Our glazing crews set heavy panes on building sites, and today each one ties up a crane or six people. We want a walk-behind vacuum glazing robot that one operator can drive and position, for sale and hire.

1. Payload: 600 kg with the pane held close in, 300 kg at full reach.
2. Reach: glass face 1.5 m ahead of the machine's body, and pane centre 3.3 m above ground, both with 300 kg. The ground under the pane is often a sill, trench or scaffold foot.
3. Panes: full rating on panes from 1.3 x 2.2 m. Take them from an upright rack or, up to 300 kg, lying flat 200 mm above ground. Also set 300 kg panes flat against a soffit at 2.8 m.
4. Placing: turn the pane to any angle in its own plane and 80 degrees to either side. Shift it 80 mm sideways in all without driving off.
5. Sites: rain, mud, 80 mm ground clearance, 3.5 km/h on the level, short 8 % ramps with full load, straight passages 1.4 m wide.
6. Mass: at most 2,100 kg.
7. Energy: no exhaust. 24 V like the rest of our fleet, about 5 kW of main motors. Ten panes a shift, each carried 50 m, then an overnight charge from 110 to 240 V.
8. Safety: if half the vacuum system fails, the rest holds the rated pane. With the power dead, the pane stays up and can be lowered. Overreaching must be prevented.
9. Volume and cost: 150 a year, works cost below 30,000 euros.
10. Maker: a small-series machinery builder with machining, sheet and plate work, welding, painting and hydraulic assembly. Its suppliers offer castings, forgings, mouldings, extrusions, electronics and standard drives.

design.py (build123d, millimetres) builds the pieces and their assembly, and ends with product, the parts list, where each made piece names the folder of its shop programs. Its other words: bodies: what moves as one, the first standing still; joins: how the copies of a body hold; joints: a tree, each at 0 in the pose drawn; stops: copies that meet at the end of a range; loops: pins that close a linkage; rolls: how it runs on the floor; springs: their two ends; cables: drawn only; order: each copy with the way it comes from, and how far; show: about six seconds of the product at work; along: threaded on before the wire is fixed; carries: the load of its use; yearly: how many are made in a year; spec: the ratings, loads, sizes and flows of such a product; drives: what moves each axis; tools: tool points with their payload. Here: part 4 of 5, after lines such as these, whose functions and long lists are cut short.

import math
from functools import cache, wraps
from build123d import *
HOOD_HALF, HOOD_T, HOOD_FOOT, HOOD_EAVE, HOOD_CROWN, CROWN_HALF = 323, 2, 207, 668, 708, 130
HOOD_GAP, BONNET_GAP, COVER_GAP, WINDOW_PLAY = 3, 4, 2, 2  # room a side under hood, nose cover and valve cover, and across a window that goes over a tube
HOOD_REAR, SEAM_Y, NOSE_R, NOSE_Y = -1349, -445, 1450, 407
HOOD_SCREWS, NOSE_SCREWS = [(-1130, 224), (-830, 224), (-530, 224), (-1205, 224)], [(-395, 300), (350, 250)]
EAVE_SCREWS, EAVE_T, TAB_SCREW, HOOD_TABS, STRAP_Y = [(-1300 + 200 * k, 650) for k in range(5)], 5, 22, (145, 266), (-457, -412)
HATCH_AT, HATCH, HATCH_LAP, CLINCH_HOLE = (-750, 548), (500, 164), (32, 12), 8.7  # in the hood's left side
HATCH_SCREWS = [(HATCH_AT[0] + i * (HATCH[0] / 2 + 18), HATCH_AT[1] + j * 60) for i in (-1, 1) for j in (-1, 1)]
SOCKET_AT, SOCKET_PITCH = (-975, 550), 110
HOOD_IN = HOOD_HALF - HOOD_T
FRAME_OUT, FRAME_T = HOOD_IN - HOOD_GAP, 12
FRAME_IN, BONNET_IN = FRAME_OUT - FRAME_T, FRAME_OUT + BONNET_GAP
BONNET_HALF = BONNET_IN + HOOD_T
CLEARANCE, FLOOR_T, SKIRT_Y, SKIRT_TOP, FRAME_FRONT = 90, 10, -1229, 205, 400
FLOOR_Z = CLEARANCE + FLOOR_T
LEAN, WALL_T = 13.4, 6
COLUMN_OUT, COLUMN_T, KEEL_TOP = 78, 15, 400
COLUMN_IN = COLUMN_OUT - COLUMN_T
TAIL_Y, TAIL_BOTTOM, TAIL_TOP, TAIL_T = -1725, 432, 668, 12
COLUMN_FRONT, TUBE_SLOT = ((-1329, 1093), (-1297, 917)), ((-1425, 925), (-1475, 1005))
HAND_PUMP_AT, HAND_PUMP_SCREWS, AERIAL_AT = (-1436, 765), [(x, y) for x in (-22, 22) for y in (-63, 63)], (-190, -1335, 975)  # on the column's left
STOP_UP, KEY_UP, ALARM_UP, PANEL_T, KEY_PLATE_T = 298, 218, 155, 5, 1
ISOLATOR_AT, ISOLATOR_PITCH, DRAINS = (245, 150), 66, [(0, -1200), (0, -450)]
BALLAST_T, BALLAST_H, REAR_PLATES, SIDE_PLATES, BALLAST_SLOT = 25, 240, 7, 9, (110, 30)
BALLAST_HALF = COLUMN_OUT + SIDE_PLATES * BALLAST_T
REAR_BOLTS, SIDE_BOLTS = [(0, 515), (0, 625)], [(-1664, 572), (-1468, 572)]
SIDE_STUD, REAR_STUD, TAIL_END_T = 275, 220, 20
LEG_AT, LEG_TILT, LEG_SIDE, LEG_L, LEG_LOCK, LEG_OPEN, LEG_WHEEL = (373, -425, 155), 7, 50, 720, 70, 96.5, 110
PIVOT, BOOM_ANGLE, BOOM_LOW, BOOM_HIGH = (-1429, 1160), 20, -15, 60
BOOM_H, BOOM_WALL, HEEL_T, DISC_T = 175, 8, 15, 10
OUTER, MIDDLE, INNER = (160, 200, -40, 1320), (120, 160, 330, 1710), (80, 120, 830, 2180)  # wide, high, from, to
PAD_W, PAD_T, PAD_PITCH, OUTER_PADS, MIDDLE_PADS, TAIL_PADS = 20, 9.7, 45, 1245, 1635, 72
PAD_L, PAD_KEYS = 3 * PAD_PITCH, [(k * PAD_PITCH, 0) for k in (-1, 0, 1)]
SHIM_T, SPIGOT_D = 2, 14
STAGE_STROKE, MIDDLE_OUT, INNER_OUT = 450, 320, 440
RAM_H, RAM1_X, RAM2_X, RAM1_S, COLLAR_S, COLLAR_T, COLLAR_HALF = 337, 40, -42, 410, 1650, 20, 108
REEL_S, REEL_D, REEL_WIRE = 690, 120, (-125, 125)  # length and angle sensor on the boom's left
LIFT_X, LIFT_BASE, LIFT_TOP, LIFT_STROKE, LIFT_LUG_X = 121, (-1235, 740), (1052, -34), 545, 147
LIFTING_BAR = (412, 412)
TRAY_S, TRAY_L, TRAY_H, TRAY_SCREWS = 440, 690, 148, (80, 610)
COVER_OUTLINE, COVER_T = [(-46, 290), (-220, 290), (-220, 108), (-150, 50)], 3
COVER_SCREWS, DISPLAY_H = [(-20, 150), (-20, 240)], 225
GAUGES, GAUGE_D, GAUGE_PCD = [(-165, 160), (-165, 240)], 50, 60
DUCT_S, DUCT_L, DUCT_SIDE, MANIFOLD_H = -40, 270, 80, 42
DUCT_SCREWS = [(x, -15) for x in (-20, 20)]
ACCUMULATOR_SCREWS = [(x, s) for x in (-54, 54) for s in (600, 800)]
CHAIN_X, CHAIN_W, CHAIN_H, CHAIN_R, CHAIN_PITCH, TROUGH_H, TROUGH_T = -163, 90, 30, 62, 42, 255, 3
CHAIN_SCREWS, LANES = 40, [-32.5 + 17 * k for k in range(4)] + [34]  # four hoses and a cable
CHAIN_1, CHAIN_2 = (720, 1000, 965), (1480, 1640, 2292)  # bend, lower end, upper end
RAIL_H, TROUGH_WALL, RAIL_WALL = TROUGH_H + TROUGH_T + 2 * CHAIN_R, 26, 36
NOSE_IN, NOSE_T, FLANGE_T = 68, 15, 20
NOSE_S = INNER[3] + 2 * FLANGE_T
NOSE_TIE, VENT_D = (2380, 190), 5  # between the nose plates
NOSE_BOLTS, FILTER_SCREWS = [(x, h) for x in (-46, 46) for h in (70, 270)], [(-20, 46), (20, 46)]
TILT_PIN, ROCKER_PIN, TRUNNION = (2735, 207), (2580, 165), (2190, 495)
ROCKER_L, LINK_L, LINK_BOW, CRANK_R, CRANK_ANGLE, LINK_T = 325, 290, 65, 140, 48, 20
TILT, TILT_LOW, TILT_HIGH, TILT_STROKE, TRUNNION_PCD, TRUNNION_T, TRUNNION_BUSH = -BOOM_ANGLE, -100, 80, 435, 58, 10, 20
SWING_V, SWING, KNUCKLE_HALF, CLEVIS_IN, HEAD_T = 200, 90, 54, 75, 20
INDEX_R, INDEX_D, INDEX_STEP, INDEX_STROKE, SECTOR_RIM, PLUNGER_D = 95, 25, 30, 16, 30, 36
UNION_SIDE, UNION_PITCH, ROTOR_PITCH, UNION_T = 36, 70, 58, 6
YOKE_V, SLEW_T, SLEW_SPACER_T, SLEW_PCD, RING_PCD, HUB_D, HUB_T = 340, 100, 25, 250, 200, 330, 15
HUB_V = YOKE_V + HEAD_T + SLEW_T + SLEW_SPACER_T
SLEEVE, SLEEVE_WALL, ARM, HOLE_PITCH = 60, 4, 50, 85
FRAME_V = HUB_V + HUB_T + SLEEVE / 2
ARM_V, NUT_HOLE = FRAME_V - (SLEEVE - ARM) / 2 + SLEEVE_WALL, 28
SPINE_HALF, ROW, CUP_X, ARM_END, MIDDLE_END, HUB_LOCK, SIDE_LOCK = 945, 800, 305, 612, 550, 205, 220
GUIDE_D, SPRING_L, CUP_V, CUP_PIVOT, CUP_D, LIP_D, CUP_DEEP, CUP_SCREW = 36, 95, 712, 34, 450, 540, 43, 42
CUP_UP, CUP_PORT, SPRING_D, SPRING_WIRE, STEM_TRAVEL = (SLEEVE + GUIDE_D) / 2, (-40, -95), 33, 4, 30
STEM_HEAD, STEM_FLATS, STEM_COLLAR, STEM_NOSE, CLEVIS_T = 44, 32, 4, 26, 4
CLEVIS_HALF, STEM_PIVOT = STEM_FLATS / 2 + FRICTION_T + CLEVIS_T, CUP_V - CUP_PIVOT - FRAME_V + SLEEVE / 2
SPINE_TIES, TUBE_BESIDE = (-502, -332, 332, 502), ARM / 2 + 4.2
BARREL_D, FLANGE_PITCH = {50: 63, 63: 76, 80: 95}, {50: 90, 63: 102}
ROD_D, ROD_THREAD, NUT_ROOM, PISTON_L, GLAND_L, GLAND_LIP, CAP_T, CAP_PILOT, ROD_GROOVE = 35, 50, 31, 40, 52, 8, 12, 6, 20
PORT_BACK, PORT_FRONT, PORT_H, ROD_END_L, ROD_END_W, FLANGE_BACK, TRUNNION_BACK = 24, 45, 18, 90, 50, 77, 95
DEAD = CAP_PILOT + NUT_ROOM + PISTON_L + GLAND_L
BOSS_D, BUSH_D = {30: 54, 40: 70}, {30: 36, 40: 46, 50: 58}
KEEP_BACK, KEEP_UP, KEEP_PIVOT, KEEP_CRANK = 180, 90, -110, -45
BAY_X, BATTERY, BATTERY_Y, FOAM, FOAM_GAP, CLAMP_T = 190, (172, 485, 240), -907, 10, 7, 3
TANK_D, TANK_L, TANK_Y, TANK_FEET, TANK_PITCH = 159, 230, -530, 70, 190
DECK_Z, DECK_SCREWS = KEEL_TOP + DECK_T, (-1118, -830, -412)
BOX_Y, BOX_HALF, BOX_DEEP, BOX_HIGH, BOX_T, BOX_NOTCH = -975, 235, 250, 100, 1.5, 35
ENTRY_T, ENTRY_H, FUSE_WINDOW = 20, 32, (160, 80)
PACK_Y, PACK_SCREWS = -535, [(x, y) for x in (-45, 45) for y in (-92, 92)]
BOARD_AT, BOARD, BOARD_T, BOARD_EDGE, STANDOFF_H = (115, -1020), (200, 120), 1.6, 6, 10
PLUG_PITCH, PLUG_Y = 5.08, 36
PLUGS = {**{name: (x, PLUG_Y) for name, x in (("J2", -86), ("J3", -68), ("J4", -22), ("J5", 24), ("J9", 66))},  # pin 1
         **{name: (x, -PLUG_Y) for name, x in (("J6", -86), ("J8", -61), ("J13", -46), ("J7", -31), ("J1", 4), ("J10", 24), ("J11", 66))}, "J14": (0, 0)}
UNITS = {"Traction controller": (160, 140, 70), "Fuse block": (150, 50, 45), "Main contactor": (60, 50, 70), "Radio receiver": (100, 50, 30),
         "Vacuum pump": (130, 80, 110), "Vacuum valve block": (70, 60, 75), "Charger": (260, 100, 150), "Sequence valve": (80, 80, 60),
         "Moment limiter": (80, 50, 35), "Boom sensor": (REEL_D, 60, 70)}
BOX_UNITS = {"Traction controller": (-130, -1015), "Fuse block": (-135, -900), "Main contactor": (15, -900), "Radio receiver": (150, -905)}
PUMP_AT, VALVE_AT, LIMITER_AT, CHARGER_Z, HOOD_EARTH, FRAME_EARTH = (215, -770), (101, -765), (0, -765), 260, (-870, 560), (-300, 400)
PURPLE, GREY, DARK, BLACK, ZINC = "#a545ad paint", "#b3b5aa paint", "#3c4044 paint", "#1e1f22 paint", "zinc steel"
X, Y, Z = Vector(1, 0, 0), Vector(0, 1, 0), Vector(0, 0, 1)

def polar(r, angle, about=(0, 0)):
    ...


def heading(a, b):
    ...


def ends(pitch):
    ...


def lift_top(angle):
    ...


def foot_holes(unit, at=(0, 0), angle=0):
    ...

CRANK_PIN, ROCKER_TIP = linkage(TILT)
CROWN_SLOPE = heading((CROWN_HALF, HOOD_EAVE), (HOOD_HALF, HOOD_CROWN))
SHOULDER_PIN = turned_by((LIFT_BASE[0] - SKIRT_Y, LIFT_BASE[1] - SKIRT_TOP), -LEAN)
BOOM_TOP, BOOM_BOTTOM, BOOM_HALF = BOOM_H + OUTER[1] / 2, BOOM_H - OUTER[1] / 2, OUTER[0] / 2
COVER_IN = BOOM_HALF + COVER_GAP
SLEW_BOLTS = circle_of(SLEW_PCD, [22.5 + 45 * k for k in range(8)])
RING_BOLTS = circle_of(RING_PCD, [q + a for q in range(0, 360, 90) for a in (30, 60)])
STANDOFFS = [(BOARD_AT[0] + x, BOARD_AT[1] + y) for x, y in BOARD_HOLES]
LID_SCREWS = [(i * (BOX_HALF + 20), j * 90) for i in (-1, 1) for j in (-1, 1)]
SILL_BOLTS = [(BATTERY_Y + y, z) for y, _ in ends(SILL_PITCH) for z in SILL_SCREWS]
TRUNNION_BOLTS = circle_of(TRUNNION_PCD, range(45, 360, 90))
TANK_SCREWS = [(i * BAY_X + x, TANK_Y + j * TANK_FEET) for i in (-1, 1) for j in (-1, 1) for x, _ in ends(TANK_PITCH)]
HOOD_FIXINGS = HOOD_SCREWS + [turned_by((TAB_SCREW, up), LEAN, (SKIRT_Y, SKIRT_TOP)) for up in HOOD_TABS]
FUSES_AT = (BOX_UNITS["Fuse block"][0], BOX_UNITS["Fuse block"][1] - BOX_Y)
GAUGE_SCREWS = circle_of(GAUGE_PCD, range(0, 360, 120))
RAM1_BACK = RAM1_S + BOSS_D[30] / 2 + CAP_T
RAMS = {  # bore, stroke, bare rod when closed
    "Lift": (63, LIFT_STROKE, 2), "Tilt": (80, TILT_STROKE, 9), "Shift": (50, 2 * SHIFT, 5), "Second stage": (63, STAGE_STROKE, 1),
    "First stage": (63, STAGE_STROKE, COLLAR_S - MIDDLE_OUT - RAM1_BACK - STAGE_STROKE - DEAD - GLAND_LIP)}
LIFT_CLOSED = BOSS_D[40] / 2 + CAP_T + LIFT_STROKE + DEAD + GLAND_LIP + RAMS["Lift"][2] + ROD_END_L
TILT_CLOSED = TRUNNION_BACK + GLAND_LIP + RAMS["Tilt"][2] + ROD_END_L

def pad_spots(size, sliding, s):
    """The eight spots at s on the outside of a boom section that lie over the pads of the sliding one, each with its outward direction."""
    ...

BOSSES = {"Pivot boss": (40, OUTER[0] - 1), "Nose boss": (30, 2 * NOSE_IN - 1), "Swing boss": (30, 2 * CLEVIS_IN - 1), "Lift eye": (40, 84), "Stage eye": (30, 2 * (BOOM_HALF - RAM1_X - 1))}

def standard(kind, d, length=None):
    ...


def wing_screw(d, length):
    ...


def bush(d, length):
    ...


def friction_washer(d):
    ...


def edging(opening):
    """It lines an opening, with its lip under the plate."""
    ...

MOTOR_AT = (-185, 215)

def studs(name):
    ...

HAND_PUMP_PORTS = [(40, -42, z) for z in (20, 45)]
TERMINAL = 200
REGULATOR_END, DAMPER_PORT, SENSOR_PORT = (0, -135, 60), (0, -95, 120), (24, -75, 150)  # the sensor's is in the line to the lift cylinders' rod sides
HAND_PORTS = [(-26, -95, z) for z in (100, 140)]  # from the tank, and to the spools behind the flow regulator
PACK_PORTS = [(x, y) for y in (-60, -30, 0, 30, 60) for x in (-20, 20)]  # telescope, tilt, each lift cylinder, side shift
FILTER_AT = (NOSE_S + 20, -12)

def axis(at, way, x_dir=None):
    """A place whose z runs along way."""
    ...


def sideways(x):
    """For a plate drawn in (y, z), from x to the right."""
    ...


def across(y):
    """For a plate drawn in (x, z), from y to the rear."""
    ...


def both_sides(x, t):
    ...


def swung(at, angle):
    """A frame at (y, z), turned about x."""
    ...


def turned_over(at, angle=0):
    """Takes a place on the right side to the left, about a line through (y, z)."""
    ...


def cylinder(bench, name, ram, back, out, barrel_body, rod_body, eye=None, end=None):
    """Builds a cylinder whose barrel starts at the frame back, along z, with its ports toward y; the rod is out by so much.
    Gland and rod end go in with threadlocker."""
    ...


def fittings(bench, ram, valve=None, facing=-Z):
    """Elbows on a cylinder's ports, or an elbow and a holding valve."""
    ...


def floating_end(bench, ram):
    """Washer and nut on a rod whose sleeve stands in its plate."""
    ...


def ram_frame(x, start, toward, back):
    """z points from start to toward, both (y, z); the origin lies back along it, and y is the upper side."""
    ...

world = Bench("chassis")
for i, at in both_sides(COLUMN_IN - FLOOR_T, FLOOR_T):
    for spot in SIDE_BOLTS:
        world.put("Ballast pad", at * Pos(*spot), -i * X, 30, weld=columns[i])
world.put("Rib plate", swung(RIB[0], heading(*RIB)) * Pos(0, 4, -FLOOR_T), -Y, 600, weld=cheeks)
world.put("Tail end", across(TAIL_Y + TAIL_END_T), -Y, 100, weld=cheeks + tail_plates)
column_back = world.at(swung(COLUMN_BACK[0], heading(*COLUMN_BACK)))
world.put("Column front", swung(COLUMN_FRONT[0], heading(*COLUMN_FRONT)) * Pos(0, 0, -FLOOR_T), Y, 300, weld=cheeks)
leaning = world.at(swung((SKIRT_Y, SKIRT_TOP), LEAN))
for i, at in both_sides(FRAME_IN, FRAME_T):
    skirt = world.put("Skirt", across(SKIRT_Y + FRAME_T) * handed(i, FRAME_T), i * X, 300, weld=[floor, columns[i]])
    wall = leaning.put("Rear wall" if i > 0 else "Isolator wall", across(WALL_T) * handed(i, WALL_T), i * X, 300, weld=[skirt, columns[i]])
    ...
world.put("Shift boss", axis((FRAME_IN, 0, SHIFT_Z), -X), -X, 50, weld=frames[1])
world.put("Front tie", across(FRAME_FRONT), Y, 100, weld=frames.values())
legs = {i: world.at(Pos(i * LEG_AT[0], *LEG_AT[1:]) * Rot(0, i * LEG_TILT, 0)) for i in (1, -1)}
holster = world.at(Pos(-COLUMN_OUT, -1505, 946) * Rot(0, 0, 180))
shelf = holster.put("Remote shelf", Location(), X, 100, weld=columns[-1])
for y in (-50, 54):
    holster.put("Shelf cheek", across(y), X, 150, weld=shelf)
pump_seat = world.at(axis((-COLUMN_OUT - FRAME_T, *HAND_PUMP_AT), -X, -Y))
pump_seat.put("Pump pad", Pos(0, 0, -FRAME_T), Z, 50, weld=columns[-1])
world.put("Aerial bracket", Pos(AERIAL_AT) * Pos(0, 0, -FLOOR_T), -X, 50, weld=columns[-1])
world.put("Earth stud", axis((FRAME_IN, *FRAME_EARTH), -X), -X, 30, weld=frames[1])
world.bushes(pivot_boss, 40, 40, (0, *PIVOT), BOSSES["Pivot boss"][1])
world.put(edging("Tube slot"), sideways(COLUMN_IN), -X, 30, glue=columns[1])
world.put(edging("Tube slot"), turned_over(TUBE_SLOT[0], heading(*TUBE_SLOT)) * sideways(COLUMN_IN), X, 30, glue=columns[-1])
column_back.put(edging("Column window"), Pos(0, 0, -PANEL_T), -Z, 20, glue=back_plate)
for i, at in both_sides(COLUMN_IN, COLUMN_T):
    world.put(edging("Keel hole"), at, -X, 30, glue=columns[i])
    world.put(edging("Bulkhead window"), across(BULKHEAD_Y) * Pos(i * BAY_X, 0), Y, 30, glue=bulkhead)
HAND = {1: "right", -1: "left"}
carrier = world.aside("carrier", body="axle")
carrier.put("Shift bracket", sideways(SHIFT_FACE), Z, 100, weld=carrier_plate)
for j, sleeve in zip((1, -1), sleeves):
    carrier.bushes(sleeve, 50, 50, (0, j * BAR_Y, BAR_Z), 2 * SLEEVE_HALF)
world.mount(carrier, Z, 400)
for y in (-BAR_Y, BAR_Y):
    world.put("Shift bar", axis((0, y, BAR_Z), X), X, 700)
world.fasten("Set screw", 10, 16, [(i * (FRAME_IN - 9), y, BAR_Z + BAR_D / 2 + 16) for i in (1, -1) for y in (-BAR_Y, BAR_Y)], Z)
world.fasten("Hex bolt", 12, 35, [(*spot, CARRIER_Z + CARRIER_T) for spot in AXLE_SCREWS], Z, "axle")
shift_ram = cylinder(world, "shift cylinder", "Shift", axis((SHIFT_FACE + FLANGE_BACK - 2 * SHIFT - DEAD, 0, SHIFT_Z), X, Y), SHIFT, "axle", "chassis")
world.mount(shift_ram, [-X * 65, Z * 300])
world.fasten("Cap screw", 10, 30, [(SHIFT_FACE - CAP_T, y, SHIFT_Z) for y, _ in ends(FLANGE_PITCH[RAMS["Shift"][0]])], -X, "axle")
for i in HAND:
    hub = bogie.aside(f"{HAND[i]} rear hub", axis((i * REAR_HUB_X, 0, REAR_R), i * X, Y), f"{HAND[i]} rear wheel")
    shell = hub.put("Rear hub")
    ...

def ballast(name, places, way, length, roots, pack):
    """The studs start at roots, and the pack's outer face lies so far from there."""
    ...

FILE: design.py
for i in HAND:
    ballast("Side ballast", [dict(both_sides(COLUMN_OUT + k * BALLAST_T, BALLAST_T))[i] for k in range(SIDE_PLATES)], i * X, SIDE_STUD,
            [(i * (COLUMN_IN - FLOOR_T), *spot) for spot in SIDE_BOLTS], BALLAST_HALF - COLUMN_IN + FLOOR_T)
ballast("Rear ballast", [across(TAIL_Y - k * BALLAST_T) for k in range(REAR_PLATES)], -Y, REAR_STUD, [(x, TAIL_Y + TAIL_END_T, z) for x, z in REAR_BOLTS], TAIL_END_T + REAR_PLATES * BALLAST_T)

# The devices on the column and the rear wall
column_back.put("Key plate", Pos(0, KEY_UP, 0), Z, 30)
for device, up, lift in (("Stop button", STOP_UP, 0), ("Key switch", KEY_UP, KEY_PLATE_T), ("Vacuum alarm", ALARM_UP, 0)):
    column_back.put(device, Pos(0, up, lift), Z, 60)
    column_back.put("Panel nut", axis((0, up, -PANEL_T), -Z), -Z, 45)
isolator = leaning.at(axis((-ISOLATOR_AT[0], 0, ISOLATOR_AT[1]), -Y, X))
isolator.put("Battery isolator", Location(), Z, 70)
isolator.fasten("Cap screw", 5, 10, [(*spot, 4) for spot in ends(ISOLATOR_PITCH)], Z)
pump_seat.put("Hand pump", Location(), Z, 250)
pump_seat.fasten("Cap screw", 8, 16, [(*spot, 8) for spot in HAND_PUMP_SCREWS], Z)
world.put("Aerial", Pos(AERIAL_AT), Z, 30)
holster.put("Remote control", Pos(82, 0, 4) * Rot(0, 0, 180), Z, 250, rests=shelf)


# Under the hood
def unit(bench, name, at, z, angle=0, way=Z):
    copy = bench.put(name, Pos(*at, z) * Rot(0, 0, angle), way, 400)
    bench.fasten("Cap screw", 6, 12, [(*spot, z + 4) for spot in foot_holes(name, at, angle)], Z)
    return copy


for i in HAND:
    tank = world.aside(f"{HAND[i]} tank", Pos(i * BAY_X, TANK_Y, FLOOR_Z + WALL_T + TANK_D / 2))
    shell = tank.put("Tank shell", axis((0, 0, 0), -Y, X))
    for j in (1, -1):
        tank.put("Tank end", axis((0, j * (TANK_L / 2 - 7), 0), j * Y), j * Y, 50, weld=shell)
        tank.put("Tank foot", Pos(0, j * TANK_FEET, -TANK_D / 2 - WALL_T), -Z, 50, weld=shell)
        tank.put("Port boss", Pos(0, j * 50, TANK_D / 2), Z, 50, weld=shell)
    tank.step([tank.copy("Hose elbow", axis((0, j * 50, TANK_D / 2 + PORT_H), Z, -Y)) for j in (1, -1)], Z, 40)
    world.mount(tank, Z, 600)
world.fasten("Cap screw", 8, 16, [(*spot, FLOOR_Z + WALL_T) for spot in TANK_SCREWS], Z)
unit(world.at(across(FRAME_FRONT)), "Charger", (0, CHARGER_Z), FRAME_T, way=Y)
deck_plate = world.put("Deck", Pos(0, 0, KEEL_TOP), Z, 400)
for i in HAND:
    world.put(edging("Deck window"), Pos(i * BAY_X, 0, KEEL_TOP), -Z, 20, glue=deck_plate)
world.fasten("Cap screw", 6, 20, [(i * (COLUMN_IN + COLUMN_T / 2), y, DECK_Z) for i in HAND for y in DECK_SCREWS], Z)
world.step([world.copy(name, Pos(0, PACK_Y, DECK_Z)) for name in ("Power pack", "Oil tank")], Z, 400)
world.fasten("Cap screw", 8, 16, [(x, PACK_Y + y, DECK_Z + 6) for x, y in PACK_SCREWS], Z)
world.put("Pressure sensor", Pos(0, PACK_Y, DECK_Z) * axis(SENSOR_PORT, -Y), -Y, 30)
unit(world, "Moment limiter", LIMITER_AT, DECK_Z, 90)
for i in HAND:
    unit(world, "Vacuum pump", (i * PUMP_AT[0], PUMP_AT[1]), DECK_Z, 90 + i * 90)
    unit(world, "Vacuum valve block", (i * VALVE_AT[0], VALVE_AT[1]), DECK_Z, 90)
TRAY_Z = DECK_Z + BOX_T
tray = world.put("Control tray", Pos(0, BOX_Y, DECK_Z) * Rot(0, 0, 90), Z, 400)
for y, _ in ends(BOX_DEEP - BOX_T):
    world.put("Tray edging", Pos(0, BOX_Y + y, DECK_Z + BOX_NOTCH), Z, 100, glue=tray)
for name, at in BOX_UNITS.items():
    unit(world, name, at, TRAY_Z)
world.step([world.copy("Standoff", Pos(*spot, TRAY_Z)) for spot in STANDOFFS], Z, 150)
world.put("Driver board", Pos(*BOARD_AT, TRAY_Z + STANDOFF_H), Z, 300)
world.fasten("Cap screw", 3, 8, [(*spot, TRAY_Z + STANDOFF_H + BOARD_T) for spot in STANDOFFS], Z)
lid = world.aside("control lid", Pos(0, BOX_Y, DECK_Z))
lid_sheet = lid.put("Control lid")
for y, _ in ends(BOX_DEEP + ENTRY_T):
    world.put("Entry foam", Pos(0, BOX_Y + y, DECK_Z + BOX_NOTCH + 2), Z, 150, glue=tray)
    lid.put("Entry foam", Pos(0, y, BOX_HIGH + 0.5 - ENTRY_H), -Z, 150, glue=lid_sheet)
lid.put("Fuse lid", Pos(*FUSES_AT, BOX_HIGH + 0.5 + BOX_T), Z, 30, snap=lid_sheet)
world.mount(lid, Z, 400)
world.fasten("Cap screw", 6, 8, [(x, BOX_Y + y, TRAY_Z) for x, y in LID_SCREWS], Z)

# The batteries slide in from the sides, and foam holds them
sills = {}
for i, at in both_sides(FRAME_IN, FRAME_T):
    world.put("Battery", Pos(i * BAY_X, BATTERY_Y, FLOOR_Z), i * X, 400)
    side = world.aside(f"{HAND[i]} sill")
    sills[i] = side.put("Battery sill", at)
    corner = side.at(axis((i * FRAME_IN, BATTERY_Y, FLOOR_Z + BATTERY[2] + FOAM_GAP + CLAMP_T), -Z, -i * X))
    clamp = corner.put("Battery clamp", Location(), X, 50, weld=sills[i])
    stop = corner.put("Battery stop", axis((CLAMP_T, 0, 120), Z, -Y), X, 50, weld=clamp)
    corner.put("Foam strip", axis((CLAMP_T + 20, 0, 125), X, Y), X, 20, glue=stop)
    corner.put("Foam strip", axis((45, 0, CLAMP_T), Z, Y), Z, 20, glue=clamp)
    world.mount(side, i * X, 150)
    world.fasten("Button screw", 8, 25, [(i * FRAME_OUT, *spot) for spot in SILL_BOLTS], i * X)

# Support legs
leg_tubes, leg_wheels, lock_pins = {}, {}, {}
for i, bracket in legs.items():
    leg = bracket.aside(f"{HAND[i]} leg", axis((0, 0, 0), -Y, X), f"{HAND[i]} leg")
    leg_tubes[i] = leg.put("Leg")
    leg.put("Leg boss", axis((0, 0, 0), Y), Y, 80, weld=leg_tubes[i])
    leg.put("Leg stub", Pos(0, 0, LEG_L), Z, 60, weld=leg_tubes[i])
    leg.put("Leg ear", axis((-i * 15, LEG_SIDE / 2, LEG_L - 25), Y, X), Y, 40, weld=leg_tubes[i])
    leg_wheels[i] = leg.put("Leg wheel", Pos(0, 0, LEG_L + 6.5), Z, 90, f"{HAND[i]} leg wheel")
    leg.put("Leg wheel cheek", Pos(0, 0, LEG_L + 47), Z, 40)
    leg.fasten("Lock nut", 16, None, [(0, 0, LEG_L + 47 + COVER_T)], Z)
    bracket.mount(leg, i * X, 250)
    bracket.fasten("Hex bolt", 20, 100, [(0, 0, 36)], Z)
    bracket.fasten("Lock nut", 20, None, [(0, 0, -36)], -Z)
    lock_pins[i] = bracket.put("Lock pin", Pos(0, -LEG_LOCK, 36), Z, 100, f"{HAND[i]} lock pin")

# The boom
BOOM_AXIS = axis((0, 0, BOOM_H), Y, X)


def tail_pads(bench, size):
    """Pads on the tail of a section, with their spigots in its wall."""
    on = bench.at(BOOM_AXIS)
    for spot, out in pad_spots(size, size, size[2] + TAIL_PADS):
        on.put("Tail shim", axis(spot, out, Z), out, 30)
        on.put("Tail pad", axis(spot + out * (SHIM_T + PAD_T), -out, Z), out, 30)


def mouth_pads(bench, size, sliding, s, strap, screw, length):
    """Pads are pushed into the mouth of a section, and keyed by screws through its wall, which go in with threadlocker."""
    on = bench.at(BOOM_AXIS)
    for spot, out in pad_spots(size, sliding, s):
        on.put("Mouth shim", axis(spot - out * BOOM_WALL, -out, Z), Z, 160)
        on.put("Mouth pad", axis(spot - out * (BOOM_WALL + SHIM_T), -out, Z), Z, 160)
        on.fasten(screw, 10, length, [spot + out * strap + Z * along for along, _ in PAD_KEYS], out)


boom = world.aside("boom", swung(PIVOT, BOOM_ANGLE), "boom")
outer_boom = boom.put("Outer boom", BOOM_AXIS)
heels = []
for i in HAND:
    heels.append(boom.put("Heel plate", dict(both_sides(BOOM_HALF, HEEL_T))[i], i * X, 50, weld=outer_boom))
    boom.put("Heel disc", dict(both_sides(BOOM_HALF + HEEL_T, DISC_T))[i], i * X, 50, weld=heels[-1])
    lug = boom.put("Lift lug", dict(both_sides(BOOM_HALF, HEEL_T))[i], i * X, 50, weld=outer_boom)
    bridge = boom.put("Lift bridge", Pos(i * (BOOM_HALF + HEEL_T + LIFT_LUG_X) / 2, LIFT_TOP[0], 15), i * X, 80, weld=lug)
    boom.put("Lift ear", dict(both_sides(LIFT_LUG_X, HEEL_T))[i], i * X, 50, weld=bridge)
    cheek = boom.put("Mouth cheek", dict(both_sides(BOOM_HALF, DISC_T))[i], i * X, 50, weld=outer_boom)
    boom.put("Mouth strap", Pos(0, OUTER_PADS, BOOM_TOP if i > 0 else BOOM_BOTTOM - DISC_T), i * Z, 50, weld=[outer_boom, cheek])
boom.put("Lifting bar", axis((0, *LIFTING_BAR), X), X, 220, weld=heels)
boom_end = boom.at(axis((0, OUTER[2], BOOM_H), -Y, X))
boom_end.put("Boom end", Location(), Z, 50, weld=outer_boom)
brackets = [boom.put("Trough bracket", across(s), -X, 120, weld=outer_boom) for s in (540, 1090)]
boom.put("Chain trough", Pos(CHAIN_X, 0, TROUGH_H), Z, 60, weld=brackets)

middle = boom.aside("middle section", body="middle")
middle_boom = middle.put("Middle boom", BOOM_AXIS)
collar = middle.put("Ram collar", across(COLLAR_S + COLLAR_T), Y, 120, weld=middle_boom)
middle.put("Mouth collar", across(MIDDLE[3]), Y, 60, weld=middle_boom)
middle.put("Chain rail", Pos(CHAIN_X, 0, RAIL_H), -X, 120, weld=collar)
tail_pads(middle, MIDDLE)
inner = middle.aside("inner section", body="inner")
inner_boom = inner.put("Inner boom", BOOM_AXIS)
inner.put("Boom flange", across(INNER[3] + FLANGE_T), Y, 60, weld=inner_boom)
tail_pads(inner, INNER)
middle.mount(inner, Y, 1000)
mouth_pads(middle, MIDDLE, INNER, MIDDLE_PADS, 0, "Button screw", 16)
middle.put("First chain", Pos(CHAIN_X, 0, TROUGH_H + TROUGH_T), -X, 150)
middle.fasten("Button screw", 6, 10, [(CHAIN_X + x, CHAIN_1[2] - 20, RAIL_H + TROUGH_T) for x, _ in ends(CHAIN_SCREWS)], Z)
boom.mount(middle, Y, 1100)
mouth_pads(boom, OUTER, MIDDLE, OUTER_PADS, DISC_T, "Hex bolt", 25)
first_ram = cylinder(boom, "first stage cylinder", "First stage", axis((RAM1_X, RAM1_BACK, RAM_H), Y, -X), MIDDLE_OUT, "boom", "middle", eye="Stage eye")
boom.mount(first_ram, -Y, 1800)
fittings(boom, first_ram, "Port plug")
boom.put("Eye spacer", axis((0.5 - BOOM_HALF, RAM1_S, RAM_H), X), -Y, 400)
boom.pin("Long pin", (RAM1_S, RAM_H), KEEP_BACK)
boom.fasten("Lock nut", 24, None, [(RAM1_X, COLLAR_S + COLLAR_T, RAM_H)], Y, "middle")
second_ram = cylinder(boom, "second stage cylinder", "Second stage", axis((RAM2_X, COLLAR_S + FLANGE_BACK - STAGE_STROKE - DEAD, RAM_H), Y, -X), INNER_OUT, "middle", "inner")
fittings(second_ram, second_ram, "Port plug")
boom.mount(second_ram, [-Y * 65, Z * 300])
boom.fasten("Cap screw", 10, 30, [(RAM2_X + x, COLLAR_S - CAP_T, RAM_H) for x, _ in ends(FLANGE_PITCH[RAMS["Second stage"][0]])], -Y, "middle")
floating_end(boom, second_ram)
boom.put("Accumulator", Pos(0, 0, BOOM_BOTTOM), -Z, 150)
boom.fasten("Cap screw", 8, 16, [(*spot, BOOM_BOTTOM - 6) for spot in ACCUMULATOR_SCREWS], -Z)
boom.put("Boom manifold", Pos(0, 0, BOOM_TOP), Z, 100)
boom.put("Hose duct", axis((0, 0, BOOM_TOP + MANIFOLD_H + DUCT_SIDE / 2), Y, X), Z, 150)
boom.step([boom.copy(standard("Cap screw", 8, 55), Pos(*spot, BOOM_TOP + MANIFOLD_H + 2)) for spot in DUCT_SCREWS], Z, 150)
boom.put("Hose tray", Pos(BOOM_HALF, TRAY_S, TRAY_H), X, 80)
boom.fasten("Button screw", 6, 10, [(BOOM_HALF + HOOD_T, TRAY_S + s, TRAY_H + 62) for s in TRAY_SCREWS], X)
unit(boom_end, "Sequence valve", (0, 0), WALL_T)
unit(boom.at(axis((-BOOM_HALF, 0, BOOM_H), -X, Y)), "Boom sensor", (REEL_S, 0), 0)
cover = boom.aside("valve cover")
wrapper = cover.put("Valve cover", axis((0, COVER_OUTLINE[1][0], 0), Y, -Z))
for i, at in both_sides(COVER_IN, COVER_T):
    plate = cover.put("Valve cover side" if i > 0 else "Gauge plate", at, i * X, 30, weld=wrapper)
    cover.spacers(plate, COVER_GAP, [(i * COVER_IN, *spot) for spot in COVER_SCREWS], -i * X)
for spot in GAUGES:
    dial = cover.at(axis((-COVER_IN - COVER_T, *spot), -X, Y))
    dial.put("Vacuum gauge", Location(), Z, 50)
    dial.fasten("Cap screw", 3, 6, [(*screw, 2) for screw in GAUGE_SCREWS], Z)
boom.mount(cover, -Y, 250)
meter = boom.at(axis((0, COVER_OUTLINE[1][0], DISPLAY_H), -Y, -Z))
meter.put("Display", Location(), Z, 60)
meter.fasten("Cap screw", 3, 8, [(0, y, 4) for y, _ in ends(98)], Z)
for i in HAND:
    boom.fasten("Button screw", 6, 12, [(i * (COVER_IN + COVER_T), *spot) for spot in COVER_SCREWS], i * X)
world.mount(boom, Z, 500)
boom = world.at(boom.frame, "boom")
boom.pin("Pivot pin", (0, 0), KEEP_PIVOT)
LIFT_PIN = lift_top(BOOM_ANGLE)
LIFT_OUT = math.dist(LIFT_BASE, LIFT_PIN) - LIFT_CLOSED
lift_rams = {}
for i in HAND:
    lift_rams[i] = cylinder(world, f"{HAND[i]} lift cylinder", "Lift", ram_frame(i * LIFT_X, LIFT_BASE, LIFT_PIN, BOSS_D[40] / 2 + CAP_T), LIFT_OUT,
                            f"{HAND[i]} lift barrel", f"{HAND[i]} lift rod", "Lift eye", 40)
    fittings(lift_rams[i], lift_rams[i], "Pressure sensor")
    world.mount(lift_rams[i], Y, 1500)
leaning.pin("Lift base pin", SHOULDER_PIN, KEEP_BACK)
boom.pin("Lift top pin", LIFT_TOP, KEEP_UP)

# Nose and tilt linkage
nose = boom.aside("nose", body="inner")
nose_tie = nose.put("Nose tie", axis((0, *NOSE_TIE), X, Y))
nose_plates = {i: nose.put("Nose plate", at, i * X, 50, weld=nose_tie) for i, at in both_sides(NOSE_IN, NOSE_T)}
nose.put("Nose flange", across(NOSE_S), -Y, 50, weld=list(nose_plates.values()))
CHAIN_TOP = RAIL_H + TROUGH_T + 2 * CHAIN_R
nose.put("Chain bracket", Pos(0, CHAIN_2[2] - 20, CHAIN_TOP), -X, 50, weld=nose_plates[-1])
nose.put("Vacuum filter", Location(), -Z, 120)
nose.fasten("Cap screw", 8, 20, [(x, NOSE_S + 6, h) for x, h in FILTER_SCREWS], Y)
boom.mount(nose, Y, 300)
boom.fasten("Hex bolt", 16, 40, [(x, INNER[3], h) for x, h in NOSE_BOLTS], -Y, "inner")
rocker = boom.aside("rocker", swung(ROCKER_PIN, heading(ROCKER_PIN, ROCKER_TIP)), "rocker")
rocker_boss = rocker.put("Nose boss", axis((0, 0, 0), X))
for i, at in both_sides(NOSE_IN - 1 - LINK_T, LINK_T):
    rocker.put("Rocker arm", at, i * X, 50, weld=rocker_boss)
rocker.bushes(rocker_boss, 30, 30, (0, 0, 0), BOSSES["Nose boss"][1])
boom.mount(rocker, Z, 500)
boom.pin("Nose pin", ROCKER_PIN, KEEP_BACK, "inner")
knuckle = boom.aside("knuckle", swung(TILT_PIN, TILT), "knuckle")
knuckle_boss = knuckle.put("Nose boss", axis((0, 0, 0), X))
knuckle_cheeks = [knuckle.put("Knuckle cheek", at, i * X, 100, weld=knuckle_boss) for i, at in both_sides(ROD_END_W / 2 - HEAD_T, HEAD_T)]
index_sector = knuckle.put("Index sector", Pos(0, SWING_V, KNUCKLE_HALF), Y, 200, weld=knuckle_cheeks)
stop_sector = knuckle.put("Stop sector", Pos(0, SWING_V, -KNUCKLE_HALF - HEAD_T), -Z, 50, weld=knuckle_cheeks)
swing_boss = knuckle.put("Swing boss", Pos(0, SWING_V, 0), Z, 200, weld=[index_sector, stop_sector])
knuckle.bushes(knuckle_boss, 30, 30, (0, 0, 0), BOSSES["Nose boss"][1])
knuckle.bushes(swing_boss, 30, 30, (0, SWING_V, 0), BOSSES["Swing boss"][1], Z)
for i, cheek in zip(HAND, knuckle_cheeks):
    knuckle.put(bush(30, HEAD_T), axis((i * ROD_END_W / 2, *polar(CRANK_R, CRANK_ANGLE)), -i * X), i * X, 40, press=cheek)
boom.mount(knuckle, Y, 300)
boom.pin("Nose pin", TILT_PIN, KEEP_BACK, "inner")
link = boom.aside("link", swung(CRANK_PIN, heading(CRANK_PIN, ROCKER_TIP)), "link")
tie = link.put("Link tie", Pos(0, LINK_L / 2, -LINK_BOW - 18))
links = [link.put("Link", at, i * X, 50, weld=tie) for i, at in both_sides(ROD_END_W / 2 + 1, LINK_T)]
for i, arm in zip(HAND, links):
    link.put(bush(30, LINK_T), axis((i * (ROD_END_W / 2 + 1), LINK_L, 0), i * X), i * X, 40, press=arm)
boom.mount(link, Z, 300)
boom.pin("Crank pin", CRANK_PIN, heading(CRANK_PIN, ROCKER_TIP) + KEEP_CRANK, "link")
TILT_OUT = math.dist(TRUNNION, ROCKER_TIP) - TILT_CLOSED
tilt_ram = cylinder(boom, "tilt cylinder", "Tilt", ram_frame(0, TRUNNION, ROCKER_TIP, TRUNNION_BACK - TILT_STROKE - DEAD), TILT_OUT, "tilt barrel", "tilt rod", end=30)
fittings(tilt_ram, tilt_ram, "Port plug")
boom.mount(tilt_ram, [-Y * 80, Z * 300])
for i in HAND:
    trunnion = boom.at(axis((i * (NOSE_IN + NOSE_T), *TRUNNION), i * X, Y), "inner")
    trunnion.put("Trunnion pin", Location(), Z, 50)
    trunnion.fasten("Cap screw", 8, 25, [(*spot, TRUNNION_T) for spot in TRUNNION_BOLTS], Z)
boom.pin("Rocker pin", ROCKER_TIP, heading(ROCKER_PIN, ROCKER_TIP) + KEEP_BACK, "rocker")
boom.put("Second chain", Pos(CHAIN_X, 0, RAIL_H + TROUGH_T), [Y * 310, -X * 200], body="inner")
boom.fasten("Button screw", 6, 12, [(CHAIN_X + x, CHAIN_2[2] - 20, CHAIN_TOP + WALL_T) for x, _ in ends(CHAIN_SCREWS)], Z, "inner")

# Yoke, slewing drive and cup frame
head = world.at(knuckle.frame, "yoke")
yoke = head.aside("yoke")
slew_face = yoke.at(axis((0, YOKE_V + HEAD_T, 0), Y, -X))
yoke_plate = slew_face.put("Yoke plate", Pos(0, 0, -HEAD_T))
for name, w in (("Upper clevis plate", CLEVIS_IN), ("Lower clevis plate", -CLEVIS_IN - HEAD_T)):
    yoke.put(name, Pos(0, SWING_V, w), -Y, 50, weld=yoke_plate)
for i, at in both_sides(134, 8):
    yoke.put("Yoke rib", at, -Y, 50, weld=yoke_plate)
slew_housing, slew_ring, slew_motor = slew_face.step([slew_face.copy("Slew housing"), slew_face.copy("Slew ring", body="frame"), slew_face.copy("Slew motor")], Z, 100)
slew_face.fasten("Cap screw", 12, 40, [(*spot, -HEAD_T) for spot in SLEW_BOLTS], -Z)
hub = yoke.aside("hub", body="frame")
hub_face = hub.at(axis((0, HUB_V, 0), Y, -X))
hub_flange = hub_face.put("Hub flange")
spine_sleeve = hub.put("Spine sleeve", Pos(0, FRAME_V, 0), Y, 100, weld=hub_flange)


def outward(i, w=0, v=FRAME_V):
    return Pos(0, v, w) * Rot(0, i * 90, 0)


for i in HAND:
    hub.put("Side sleeve", outward(i), Y, 100, weld=[hub_flange, spine_sleeve])
union = hub_face.at(Pos(0, 0, YOKE_V - HUB_V))  # its tubes are pushed in here, on the bench
union.step([union.copy("Union body", body="yoke"), union.copy("Union rotor")], -Z, 50)
hub_face.fasten("Cap screw", 6, 16, [(*spot, -UNION_T) for spot in ends(ROTOR_PITCH)], -Z)
slew_face.put("Slew spacer", Pos(0, 0, SLEW_T), Z, 50, "frame")
yoke.mount(hub, Y, 250)
slew_face.fasten("Cap screw", 12, 60, [(*spot, SLEW_T + SLEW_SPACER_T + HUB_T) for spot in RING_BOLTS], Z, "frame")
slew_face.put("Union stay", Pos(0, 0, -HEAD_T - UNION_T), -Z, 70)
slew_face.fasten("Cap screw", 6, 16, [(*spot, -HEAD_T - UNION_T) for spot in ends(UNION_PITCH)], -Z)
head.mount(yoke, Y, 300)
head.at(Rot(0, -90, 0)).pin("Long pin", (SWING_V, 0), KEEP_BACK)
PLUNGER_AT = (0, SWING_V + INDEX_R, CLEVIS_IN + HEAD_T)
_, index_pin = head.step([head.copy("Plunger body", Pos(PLUNGER_AT)), head.copy("Plunger pin", Pos(PLUNGER_AT), "index pin")], Z, 150)
swing_stop, = head.fasten("Hex bolt", 20, 40, [(0, SWING_V + INDEX_R, -CLEVIS_IN - HEAD_T)], -Z)  # with threadlocker
frame = head.at(body="frame")
cups = {}


def lock(bench, spots):
    bench.fasten("Hex bolt", 12, 70, [(x, FRAME_V - SLEEVE / 2, w) for x, w in spots], -Y)
    bench.fasten("Lock nut", 12, None, [(x, ARM_V + ARM / 2, w) for x, w in spots], Y)

def cup_holder(bench, x, w):
    """Sleeve, sprung stem, swivel and cup, slid on from the end of an arm."""
    name = f"cup {len(cups) + 1}"
    holder = bench.aside(name + " holder", Pos(x, 0, w), name + " stem")
    sleeve = holder.put("Cup sleeve", outward(1), body="frame")
    stem = holder.at(axis((0, FRAME_V - SLEEVE / 2, CUP_UP), Y, -X))
    pad = holder.aside(name, axis((0, CUP_V, CUP_UP), Y, -X), name)
    pad.slider, pad.seats = holder.body, [stem.point(0, 0, SLEEVE + along) for along in (0, SPRING_L)]
    pad.guide = stem.put("Stem guide", Pos(0, 0, SLEEVE / 2), Y, 50, "frame", weld=sleeve)
    pad.spring = stem.put("Cup spring", Pos(0, 0, SLEEVE), Z, 50, "frame")
    pad.stem = stem.put("Cup stem", Location(), Z, 250)
    pad.nut, = stem.fasten("Lock nut", 16, None, [(0, 0, 0)], -Z)
    pad.plate, _ = pad.step([pad.copy("Cup plate"), pad.copy("Cup lip")], None, 0)
    pad.clevis = pad.put("Cup clevis", Rot(0, 180, 0), -Z, 50)
    pad.fasten("Cap screw", 8, 16, [(0, y, -CLEVIS_T) for y in (-CUP_SCREW, CUP_SCREW)], -Z)
    pad.put("Cup valve", axis((*CUP_PORT, 0), -Z), -Z, 50)
    holder.mount(pad, Y, 100)
    swivel = holder.at(Pos(0, CUP_V - CUP_PIVOT, CUP_UP), name)
    pad.washer, _ = swivel.step([swivel.copy(friction_washer(30), axis((i * STEM_FLATS / 2, 0, 0), i * X)) for i in HAND], Z, 100)
    swivel.fasten("Hex bolt", 12, 65, [(CLEVIS_HALF, 0, 0)], X)
    swivel.fasten("Lock nut", 12, None, [(-CLEVIS_HALF, 0, 0)], -X)
    bench.mount(holder, X * math.copysign(1, x), 450)
    lock(bench, [(x, w)])
    bench.put(wing_screw(8, 20), axis((x, FRAME_V, w - ARM / 2 - 20), -Z, X), -Z, 30)
    cups[x, w] = pad


spine = frame.put("Spine", Pos(0, ARM_V, 0), Z, 1300)
lock(frame, [(0, -HUB_LOCK), (0, HUB_LOCK)])
for i in HAND:
    frame.put("Middle arm", outward(i, 0, ARM_V), i * X, 300)
    lock(frame, [(i * SIDE_LOCK, 0)])
    cup_holder(frame, i * CUP_X, 0)
for j, row in ((1, "upper"), (-1, "lower")):
    arms = frame.aside(f"{row} arms")
    sleeve = arms.put("Arm sleeve", Pos(0, FRAME_V, j * ROW))
    for i in HAND:
        arms.put("Cross arm", outward(i, j * ROW, ARM_V), i * X, 50, weld=sleeve)
    frame.mount(arms, j * Z, 250)
    lock(frame, [(0, j * ROW)])
    for i in HAND:
        cup_holder(frame, i * CUP_X, j * ROW)
frame.steps.append({"put": [frame.copy("Spine tie", Pos(0, ARM_V, w), tie=spine) for w in SPINE_TIES], "in_place": "tied"})

# The covers go on last
hood = world.aside("hood")
hood_sheet = hood.put("Hood")
hood.put("Earth stud", axis((HOOD_IN, *HOOD_EARTH), -X), -X, 30, weld=hood_sheet)
socket = hood.at(axis((HOOD_HALF, *SOCKET_AT), X, Y))
socket.put("Charging socket", Location(), Z, 60)
socket.fasten("Cap screw", 5, 16, [(*spot, 5) for spot in ends(SOCKET_PITCH)], Z)
socket.fasten("Lock nut", 5, None, [(*spot, -HOOD_T) for spot in ends(SOCKET_PITCH)], -Z)
for i, at in both_sides(HOOD_IN - EAVE_T, EAVE_T):
    hood.put("Eave rail", at, -i * X, 30)
    hood.fasten("Button screw", 6, 8, [(i * HOOD_HALF, *spot) for spot in EAVE_SCREWS], i * X)
    hood.spacers(hood_sheet, HOOD_GAP, [(i * HOOD_IN, *spot) for spot in HOOD_FIXINGS], -i * X)
hood.step([hood.copy("Clinch nut M6", axis((-HOOD_IN, *spot), X), press=hood_sheet) for spot in HATCH_SCREWS], X, 20)
hood.put(edging("Hatch"), turned_over(HATCH_AT) * sideways(HOOD_IN), X, 20, glue=hood_sheet)
world.mount(hood, [Y * 300, Z * 100, Y * 1500])
bonnet = world.aside("nose cover")
crown = bonnet.put("Nose crown", Pos(0, SEAM_Y, HOOD_CROWN) * Rot(0, 0, 90))
skins = [crown]
for i in HAND:
    skins.append(bonnet.put(f"Nose facet {HAND[i]}", Pos(i * CROWN_HALF, SEAM_Y, HOOD_CROWN) * Rot(0, i * CROWN_SLOPE, 0) * Rot(0, 0, 90), i * X, 50, weld=crown))
    skins.append(bonnet.put(f"Nose side {HAND[i]}", axis((i * BONNET_IN, 0, 0), i * X, i * Y), i * X, 50, weld=skins[-1]))
bonnet.put("Nose front", across(NOSE_Y + HOOD_T), Y, 50, weld=skins)
bonnet.put("Seam strap", Location(), -Y, 80, weld=skins[2::2])
for i, skin in zip(HAND, skins[2::2]):
    bonnet.spacers(skin, BONNET_GAP, [(i * BONNET_IN, *spot) for spot in NOSE_SCREWS], -i * X)
world.mount(bonnet, Z, 550)
for i in HAND:
    world.fasten("Button screw", 6, 16, [(i * HOOD_HALF, *spot) for spot in HOOD_FIXINGS] + [(i * BONNET_HALF, *spot) for spot in NOSE_SCREWS], i * X)
world.put("Service hatch", sideways(-HOOD_HALF - HOOD_T), -X, 50)
world.step([world.copy(wing_screw(6, 10), axis((-HOOD_HALF - HOOD_T, *spot), -X, Y)) for spot in HATCH_SCREWS], -X, 25)


# ---------------------------------------------------------------- hoses and cables
# Tees, ferrules, lugs, plugs and all ties but those on the spine are left out
CABLES = []
RED, BLUE, EARTH, SHEATH = "#d8343c plastic", "#2f8fd8 plastic", "#9cc030 plastic", "black rubber"
wrist, deck, pump_set = head.at(body="knuckle"), world.at(Pos(0, 0, DECK_Z)), world.at(Pos(0, PACK_Y, DECK_Z))


def lead(d, finish, *stretches):
    """A cable round corners; each stretch is a bench and the corners that move with its body."""
    corners = [(bench.body, Vector(bench.point(*spot))) for bench, *spots in stretches for spot in spots]
    legs = [b - a for (_, a), (_, b) in zip(corners, corners[1:])]
    turns = [0, *[math.tan(math.radians(a.get_angle(b)) / 2) + 0.01 for a, b in zip(legs, legs[1:])], 0]
    through = [(*corners[0], legs[0])]
    for k in range(1, len(legs)):
        body, corner = corners[k]
        reach = turns[k] * min(legs[j].length / (turns[j] + turns[j + 1]) for j in (k - 1, k))
        through += [(body, corner - legs[k - 1].normalized() * reach, legs[k - 1]), (body, corner + legs[k].normalized() * reach, legs[k])]
    through.append((*corners[-1], legs[-1]))
    through = [p for k, p in enumerate(through[:-1]) if (p[1] - through[k + 1][1]).length > 2] + through[-1:]
    CABLES.append({"d": d, "finish": finish, "through": [[body, [round(v, 1) for v in at], [round(v, 3) for v in way.normalized()]] for body, at, way in through]})


def port(row, k, x):
    """From a port of the power pack, up and back into the lane x."""
    px, py = PACK_PORTS[2 * row + k]
    return (px, PACK_Y + py, DECK_Z + 215), (px, PACK_Y + py, 672), (x, -720, 672)


def plug(name, pin):
    """Up out of a plug on the driver board."""
    x, y = BOARD_AT[0] + PLUGS[name][0] + pin * PLUG_PITCH, BOARD_AT[1] + PLUGS[name][1]
    return (x, y, 25), (x, y, 57)


def stud(name, k):
    """The top of a stud in the control box."""
    (x, y), (dx, dy) = BOX_UNITS[name], studs(name)[k]
    return x + dx, y + dy, BOX_T + UNITS[name][2] + 5


def through_chain(bench, chain, h, x):
    bend, low_end, top_end = chain
    low, top, back = h + CHAIN_H / 2, h + 2 * CHAIN_R - CHAIN_H / 2, bend - CHAIN_R + CHAIN_H / 2
    return bench, (CHAIN_X + x, back, low), (CHAIN_X + x, back, top)


def to_second_stage(x):
    """Along the top of the boom and through the first chain."""
    return (boom, (-35 - x, 60, 296), (-35 - x, 250, 285), (-35 - x, 900, 285), (-35 - x, 1110 - x, 290), (CHAIN_X + x, 1110 - x, 290), (CHAIN_X + x, 1020, 273)), through_chain(middle, CHAIN_1, TROUGH_H + TROUGH_T, x)


def to_nose(x):
    """On from the first chain, round into the second."""
    h = RAIL_H + TROUGH_T
    return (*to_second_stage(x), (middle, (CHAIN_X + x, 1000, 367), (CHAIN_X + x, 1100, 355), (CHAIN_X + x, 1780, 330), (CHAIN_X + x, 1780, h + 30), (CHAIN_X + x, 1660, h + 15)), through_chain(inner, CHAIN_2, h, x))


# Oil: G1/4 hoses. Those in the drag chains are thermoplastic, SAE 100R18 DN6, 21 MPa, least bend radius 32.
# No hose holds up a load: each holding valve sits on its cylinder's front port, and a steel pipe runs from it to the back one.
for k, side in enumerate((-1, 1)):
    lane = 8 * side
    lead(13, SHEATH, (world, *port(0, k, lane - 30), (lane - 30, -1250, 600), (lane - 30, -1440, 725), (lane - 30, -1545, 735), (lane - 40, -1545, 875), (3 * lane - 50, -1725 + 20 * k, 880), (3 * lane - 50, -1745 + 40 * k, 1095)),
         (boom, (2 * lane, -95, 0), (2 * lane, -76, 135)))
    for x in (10 * side, 30 * side):
        lead(8, ZINC, (boom, (x, -85, 215), (x, -85, 281), (x, DUCT_S, 281)))
    s, x = DUCT_S + 14 + 32 * k, LANES[2 + k]
    lead(13, SHEATH, (world, *port(1, k, lane + 30), (lane + 30, -1250, 600), (lane + 30, -1440, 725), (lane + 32, -1550, 735), (lane + 55, -1565, 900), (lane + 100, -1665 + 20 * k, 1100)), (boom, (108, s - 50, 130), (108, s, 190), (108, s, 253)))
    lead(12, SHEATH, (boom, (-35 - x, DUCT_S + 60, 296)), *to_nose(x), (inner, (CHAIN_X + x, 2350, 494), (CHAIN_X + x, 2350, 590), (CHAIN_X + x, 2190 + 25 * k, 590)), (tilt_ram.front, (80 - 25 * k, -28, 22)))
    x = RAM1_X + 20 * side
    lead(13, SHEATH, (boom, (20 + 14 * k, DUCT_S + 60, 296), (20 + 14 * k, 250, 296), (x, 330, 384), (x, 460, 384), (x, 560, 415)), (first_ram.front, (170, 16 * side, 22), (106, 16 * side, 22)))
    x = LANES[k]
    lead(12, SHEATH, (boom, (-35 - x, DUCT_S + 60, 296)), *to_second_stage(x), (middle, (CHAIN_X + x, 1030 - 15 * k, 367), (-80, 1080 - 30 * k, 364), (RAM2_X + 22 * side, 1150, 415)), (second_ram.front, (200, 16 * side, 22), (106, 16 * side, 22)))
    for i, ram in lift_rams.items():
        x = i * (28 + 8 * side)
        lead(13, SHEATH, (world, *port(2 + (i < 0), k, 2 * x), (x, -1020, 610), (x, -1165, 630), (x, -1160, 790)), (ram, (i * LIFT_X - x, 10, 170), (i * 70 - lane * i, 70, 340), (-16 * side * i, 78, 450)), (ram.front, (106, 16 * side * i, 22)))
    stage = (shift_ram.back, shift_ram.front)[k]
    px, py = PACK_PORTS[8 + k]
    lead(13, SHEATH, (world, (px, PACK_Y + py, DECK_Z + 215), (px, PACK_Y + py, 672), (px, -330, 660), (60 + 7 * px, -230, 520)), (stage, (120, 0, 12), (28, 0, 12)))
for ram in (*lift_rams.values(), first_ram, second_ram, tilt_ram):
    lead(10, ZINC, (ram.front, (90, 0, 12)), (ram.back, (28, 0, 12)))
# The accumulator's hose comes from the power pack, in the slack loop behind the column
lead(13, SHEATH, (pump_set, DAMPER_PORT, (0, -200, 150)), (world, (0, -1250, 590), (0, -1440, 722), (0, -1550, 735), (-22, -1560, 875), (-50, -1720, 875), (-50, -1720, 960)), (boom, (-38, -125, 20), (-38, -60, 56), (-38, 100, 54), (0, 330, BOOM_BOTTOM - 46), (0, 455, BOOM_BOTTOM - 46)))
# The hand pump draws from the tank and feeds the spools, whose levers then choose the move: about 95 double strokes let the boom down from its top
for k, (spot, port_at) in enumerate(zip(HAND_PUMP_PORTS, HAND_PORTS)):
    x, turn = -30 + 16 * k, -1548 - 18 * k
    lead(13, SHEATH, (pump_seat, spot, (HAND_PUMP_AT[0] - turn, *spot[1:])), (world, (x, turn, 714), (x, -1440, 702), (x, -1250, 572), (x, -850, 535 + 13 * k)), (pump_set, (port_at[0], -190, port_at[2]), port_at))

# Vacuum: two circuits. Each pump empties its tank through a check valve; from the tank the way goes through the suction and release valve, the filter and the union
# to three cups that stand in a triangle. So the tank keeps its vacuum when the cups let go. A gauge is teed off each circuit's cup side.
for k, (i, colour) in enumerate(((1, RED), (-1, BLUE))):
    lead(8, colour, (world, (i * 253, -770, DECK_Z + 110), (i * 253, -770, 545), (i * 101, -781, 545), (i * 101, -781, DECK_Z + 75)))
    lead(8, colour, (world, (i * 120, -730, DECK_Z + 20), (i * 125, -672, DECK_Z + 20), (i * 160, -656, 350), (i * BAY_X, -654, 295), (i * BAY_X, TANK_Y - 78, 295)))
    lead(8, colour, (world, (i * BAY_X, TANK_Y + 22, 295), (i * BAY_X, TANK_Y - 10, 295), (i * 225, -600, 340), (i * 225, -678, 350), (i * 225, -678, 450), (i * 100, -685, 450), (i * 100, -730, DECK_Z + 20)))
    tee = (108, 50 - 50 * k, 170 + 20 * k)
    lead(8, colour, (world, (i * 101, -745, DECK_Z + 65), (i * 101, -745, 565), (i * 60, -900, 560), (i * 8, -1150, 530), (i * 8, -1400, 560),
                     (20, -1432 - 10 * k, 935 + 16 * k), (110 + 8 * k, -1440 - 10 * k, 950 + 16 * k), (112 + 8 * k, -1590 - 8 * k, 1050), (116, -1500 - 22 * k, 1215)), (boom, tee, (108, 130, 166 + 19 * k)))
    lead(6, colour, (boom, tee, (104, -100, 45 - 8 * k), (30, -118 - 8 * k, 30), (25, -135, 100), (10, GAUGES[k][0], GAUGES[k][1]), (-COVER_IN - COVER_T + 40, *GAUGES[k])))
    inlet = (134 + 28 * k, FILTER_AT[0])
    over_the_top = [[(106, 520, 166), (106, 510, 400), (104, 1050, 412)], [(106, 470, 185), (108, 1180, 185), (114, 1200, 385)]][k]
    slack = [(x + 19 * k, s, h) for x, s, h in ((104, 1680, 400), (115, 1680, 560), (135, 1300, 570), (144, 1300, 400), (144, 1800, 420))]  # a loop that pays out with the telescope
    lead(18, SHEATH, (boom, (108, 130, 166 + 19 * k), *over_the_top), (middle, *slack), (inner, (inlet[0], 2260, 340), (*inlet, 130), (*inlet, 73)))
    lead(10, SHEATH, (inner, (i * 20, FILTER_AT[0] + 33, FILTER_AT[1]), (i * 20, 2340, FILTER_AT[1]), (i * 115, 2480, 20), (i * 120, 2640, 150)), (wrist, (i * 114, 0, -40), (i * 110, 50, -150), (i * 108, 160, -190), (i * 12, 190, -200)),
         (head, (i * 12, 240, -190), (i * 108, 275, -140), (i * 112, 305, -60), (i * 105, 305, 0), (i * UNION_SIDE / 2, 305, 0)))  # past the tilt pin and under the swing pin, where they ask least slack
    colour, tee = (RED, SHEATH)[k], (i * 40, 525, -40)
    lead(8, colour, (frame, (i * 14, 390, -14), (i * 40, 390, -40), tee))
    for w in (-ROW, 0, ROW):
        side, v = (i, 595) if w else (-i, 595 + 12 * k)
        tied = [(i * 36, 590, 0.12 * w), (i * 36, ARM_V, 0.31 * w), *[(i * TUBE_BESIDE, ARM_V, f * w) for f in (0.37, 0.4, 0.65, 0.77)]]
        along = [(i * 40, 555, -40), (i * 40, v, -40)] + tied * bool(w)
        hanging = [(i * 215, 585, w + 110), (i * 150, 595, w - 50), (i * 270, 590, w - 185)] if w < 0 and i > 0 else [(side * 200, v, w - 70)]
        lead(8, colour, (frame, tee, *along, *hanging), (cups[side * CUP_X, w], (*CUP_PORT, -100), (*CUP_PORT, -38)))

# Power: 70 mm2 from the batteries to the traction controller, 35 mm2 to the motors
BATTERY_IN, LIVE, MINUS_BAR, SWITCHED_OUT, SWITCHED_IN, PUMP_OUT, MAIN = (stud("Fuse block", k) for k in range(7))
CONTACT_IN, CONTACT_OUT = (stud("Main contactor", k) for k in range(2))
PLUS, MINUS, FRONT_POLE, REAR_POLE = -BAY_X, BAY_X, BATTERY_Y + TERMINAL, BATTERY_Y - TERMINAL
lead(15, SHEATH, (world, (MINUS, REAR_POLE, 354), (110, -1060, 355), (-110, -1060, 355), (-257, -1060, 370)), (isolator, (-12, 0, -110), (-12, 0, -60)))
lead(15, SHEATH, (isolator, (12, 0, -60), (12, 0, -110)), (world, (PLUS, REAR_POLE, 354)))
lead(15, RED, (world, (PLUS, FRONT_POLE, 352), (PLUS, -690, 400)), (deck, (PLUS, -690, 100), (-199, -860, 69), BATTERY_IN))
lead(15, RED, (deck, MAIN, (-45, -889, 77), CONTACT_IN))
lead(15, RED, (deck, CONTACT_OUT, (20, -945, 79), stud("Traction controller", 3)))
lead(12, RED, (deck, CONTACT_OUT, (-5, -915, 88), (-114, -915, 75), SWITCHED_IN))
lead(12, RED, (deck, PUMP_OUT, (-60, -862, 69), (-10, -810, 69), (10, -760, 165), (135, -680, 195), (135, -560, 165)))
lead(15, SHEATH, (world, (MINUS, FRONT_POLE, 352), (MINUS, -690, 400)), (deck, (MINUS, -690, 100), (170, -860, 69), (70, -945, 89), (-60, -935, 89), stud("Traction controller", 2)))
lead(12, SHEATH, (world, (MINUS, FRONT_POLE, 352), (160, -675, 385)), (deck, (160, -675, 80), (160, -599, 80)))
for k, colour in enumerate((RED, SHEATH)):
    x = -152 - 14 * k
    lead(12, colour, (deck, stud("Traction controller", 1 - k), (x, -860, 69), (x, -680, 80)), (world, (x, -675, 330), (x, -560, 320), (x, -420, 318), (x, -335, 318)),
         (carrier, (60 + 40 * k, -320 + 20 * k, 290), (65 + 40 * k, MOTOR_AT[0] - 30, 294)))
lead(7, SHEATH, (deck, (-130, -945, 35), (-125, -933, 75), (-140, -860, 69), (-138, -680, 80)), (world, (-138, -675, 310), (-138, -400, 305), (-138, -345, 305)), (carrier, (210, -330, 270), (210, MOTOR_AT[0] - 65, MOTOR_AT[1])))

# Charging: mains to the charger, its earth to the hood and the frame, 24 V back to the fuse block
INLET, CHARGER_TOP = (HOOD_HALF - 18, *SOCKET_AT), CHARGER_Z + UNITS["Charger"][1] / 2
lead(9, SHEATH, (world, INLET, (260, *SOCKET_AT), (282, -700, 590), (282, -300, 580), (270, 100, 480), (100, 310, 390), (100, 310, CHARGER_TOP)))
lead(4, EARTH, (world, INLET, (285, -930, 556), (HOOD_IN - 12, *HOOD_EARTH)))
lead(4, EARTH, (world, (HOOD_IN - 12, *HOOD_EARTH), (292, -700, 580), (292, -380, 570), (FRAME_IN - 12, *FRAME_EARTH)))
lead(9, SHEATH, (world, (60, 310, CHARGER_TOP), (60, 310, 400), (258, 100, 482), (272, -300, 590), (272, -720, 600), (-60, -780, 570)), (deck, (-178, -812, 69), (-178, -865, 69), LIVE))
lead(5, SHEATH, (world, (30, 310, CHARGER_TOP), (30, 310, 405), (246, 100, 490), (255, -300, 595), (255, -710, 615), (-20, -803, 615)),
     (deck, (-129, -795, 69), (-129, -862, 69), (-124, -875, 38), (-120, -929, 41), (-120, -945, 41)))  # no driving while the mains lead is in

# Controls
RECEIVER_TOP, TO_COLUMN = BOX_T + UNITS["Radio receiver"][2], BOX_Y - BOX_DEEP / 2 - ENTRY_T - 10
lead(7, SHEATH, (deck, stud("Traction controller", 2), (-140, -935, 78), MINUS_BAR))
lead(8, SHEATH, (deck, *plug("J2", 0.5), (25, -930, 92), (-135, -925, 88), SWITCHED_OUT))
for name, x in (("J3", -95), ("J4", 95)):
    lead(9, SHEATH, (deck, *plug(name, 3.5), (66 + x / 12, -860, 69), (55 + x / 12, -810, 69), (x / 4, -770, 155), (x * 0.75, -660, 185), (x * 0.75, PACK_Y - 70, 174)))
lead(6, SHEATH, (deck, *plug("J8", 0.5), (56, -860, 69), (45, -800, 69)), (pump_set, (0, -180, 60), REGULATOR_END))
lead(6, SHEATH, (deck, *plug("J5", 0.5), (150, -860, 69), (152, -800, 75), (165, -700, 155), (165, -560, 160)))
lead(5, SHEATH, (deck, *plug("J5", 0.5), (100, -1000, 82), (-70, -1000, 82), (-70, -1000, BOX_T + 58)))  # no driving while the pump runs
lead(6, SHEATH, (deck, *plug("J9", 1.5), (185, -905, 65), (185, -905, RECEIVER_TOP)))
lead(5, SHEATH, (deck, *plug("J13", 0.5), (165, -905, 70), (165, -905, RECEIVER_TOP)))
for k, i in enumerate(HAND):
    lead(6, SHEATH, (deck, LIVE, (-170, -866, 69), (i * 55 - 25, -862, 69), (i * 62, -810, 69), (i * 62, -752, 69), (i * 86, -752, 60)))  # to the pump's switch, and on to the pump
    lead(6, SHEATH, (deck, (i * 116, -752, 55), (i * 130, -752, 55), (i * 135, -770, 35), (i * 150, -770, 35)))
    for name, pole, y in (("J6", 0.5 + 2 * k, -745), ("J7", 0.5 + 2 * k, -738), ("J10", 2 + k, -758), ("J14", 1.5 + 2 * k, -733)):
        lead(5, SHEATH, (deck, *plug(name, pole), (85, -930, 80), (82, -860, 69), (70, -815, 69), (i * 55, -790, 75), (i * 55, y, 75), (i * 86, y, 45)))
lead(5, SHEATH, (deck, *plug("J14", 5), (100, -1030, 82), (-6, -1085, 69), (-6, TO_COLUMN, 69), (-6, -1380, 95)), (column_back, (6, ALARM_UP, -100), (6, ALARM_UP, -40)))  # the alarm's loop
lead(5, SHEATH, (deck, (140, -905, RECEIVER_TOP), (140, -905, 88), (8, -1020, 88), (8, -1085, 69), (8, TO_COLUMN, 69), (8, -1380, 95)),
     (world, (-53, -1400, 600), (-53, -1420, 880), (-53, *TUBE_SLOT[0]), (-108, *TUBE_SLOT[0]), (-108, -1375, 925), (*AERIAL_AT[:2], 915), (*AERIAL_AT[:2], AERIAL_AT[2] - 12)))  # coaxial, to the aerial
for k, (start, up) in enumerate(((((120, -905, RECEIVER_TOP), (120, -905, 80), (-10, -1000, 80)), STOP_UP), ((LIVE, (-178, -930, 90), (-30, -990, 90)), KEY_UP), ((LIVE, (-170, -938, 90), (-22, -998, 90)), ALARM_UP), (plug("J1", 0.5), KEY_UP))):
    lead(6, SHEATH, (deck, *start, (7 * k - 40, -1085, 69), (7 * k - 40, TO_COLUMN, 69), (7 * k - 40, -1380, 95)), (column_back, (10 * k - 20, up, -100), (0, up, -40)))
lead(5, SHEATH, (column_back, (5, KEY_UP, -40), (5, KEY_UP, -75), (5, STOP_UP, -75), (5, STOP_UP, -40)))
lead(5, SHEATH, (deck, (100, -905, 20), (45, -905, 20)))
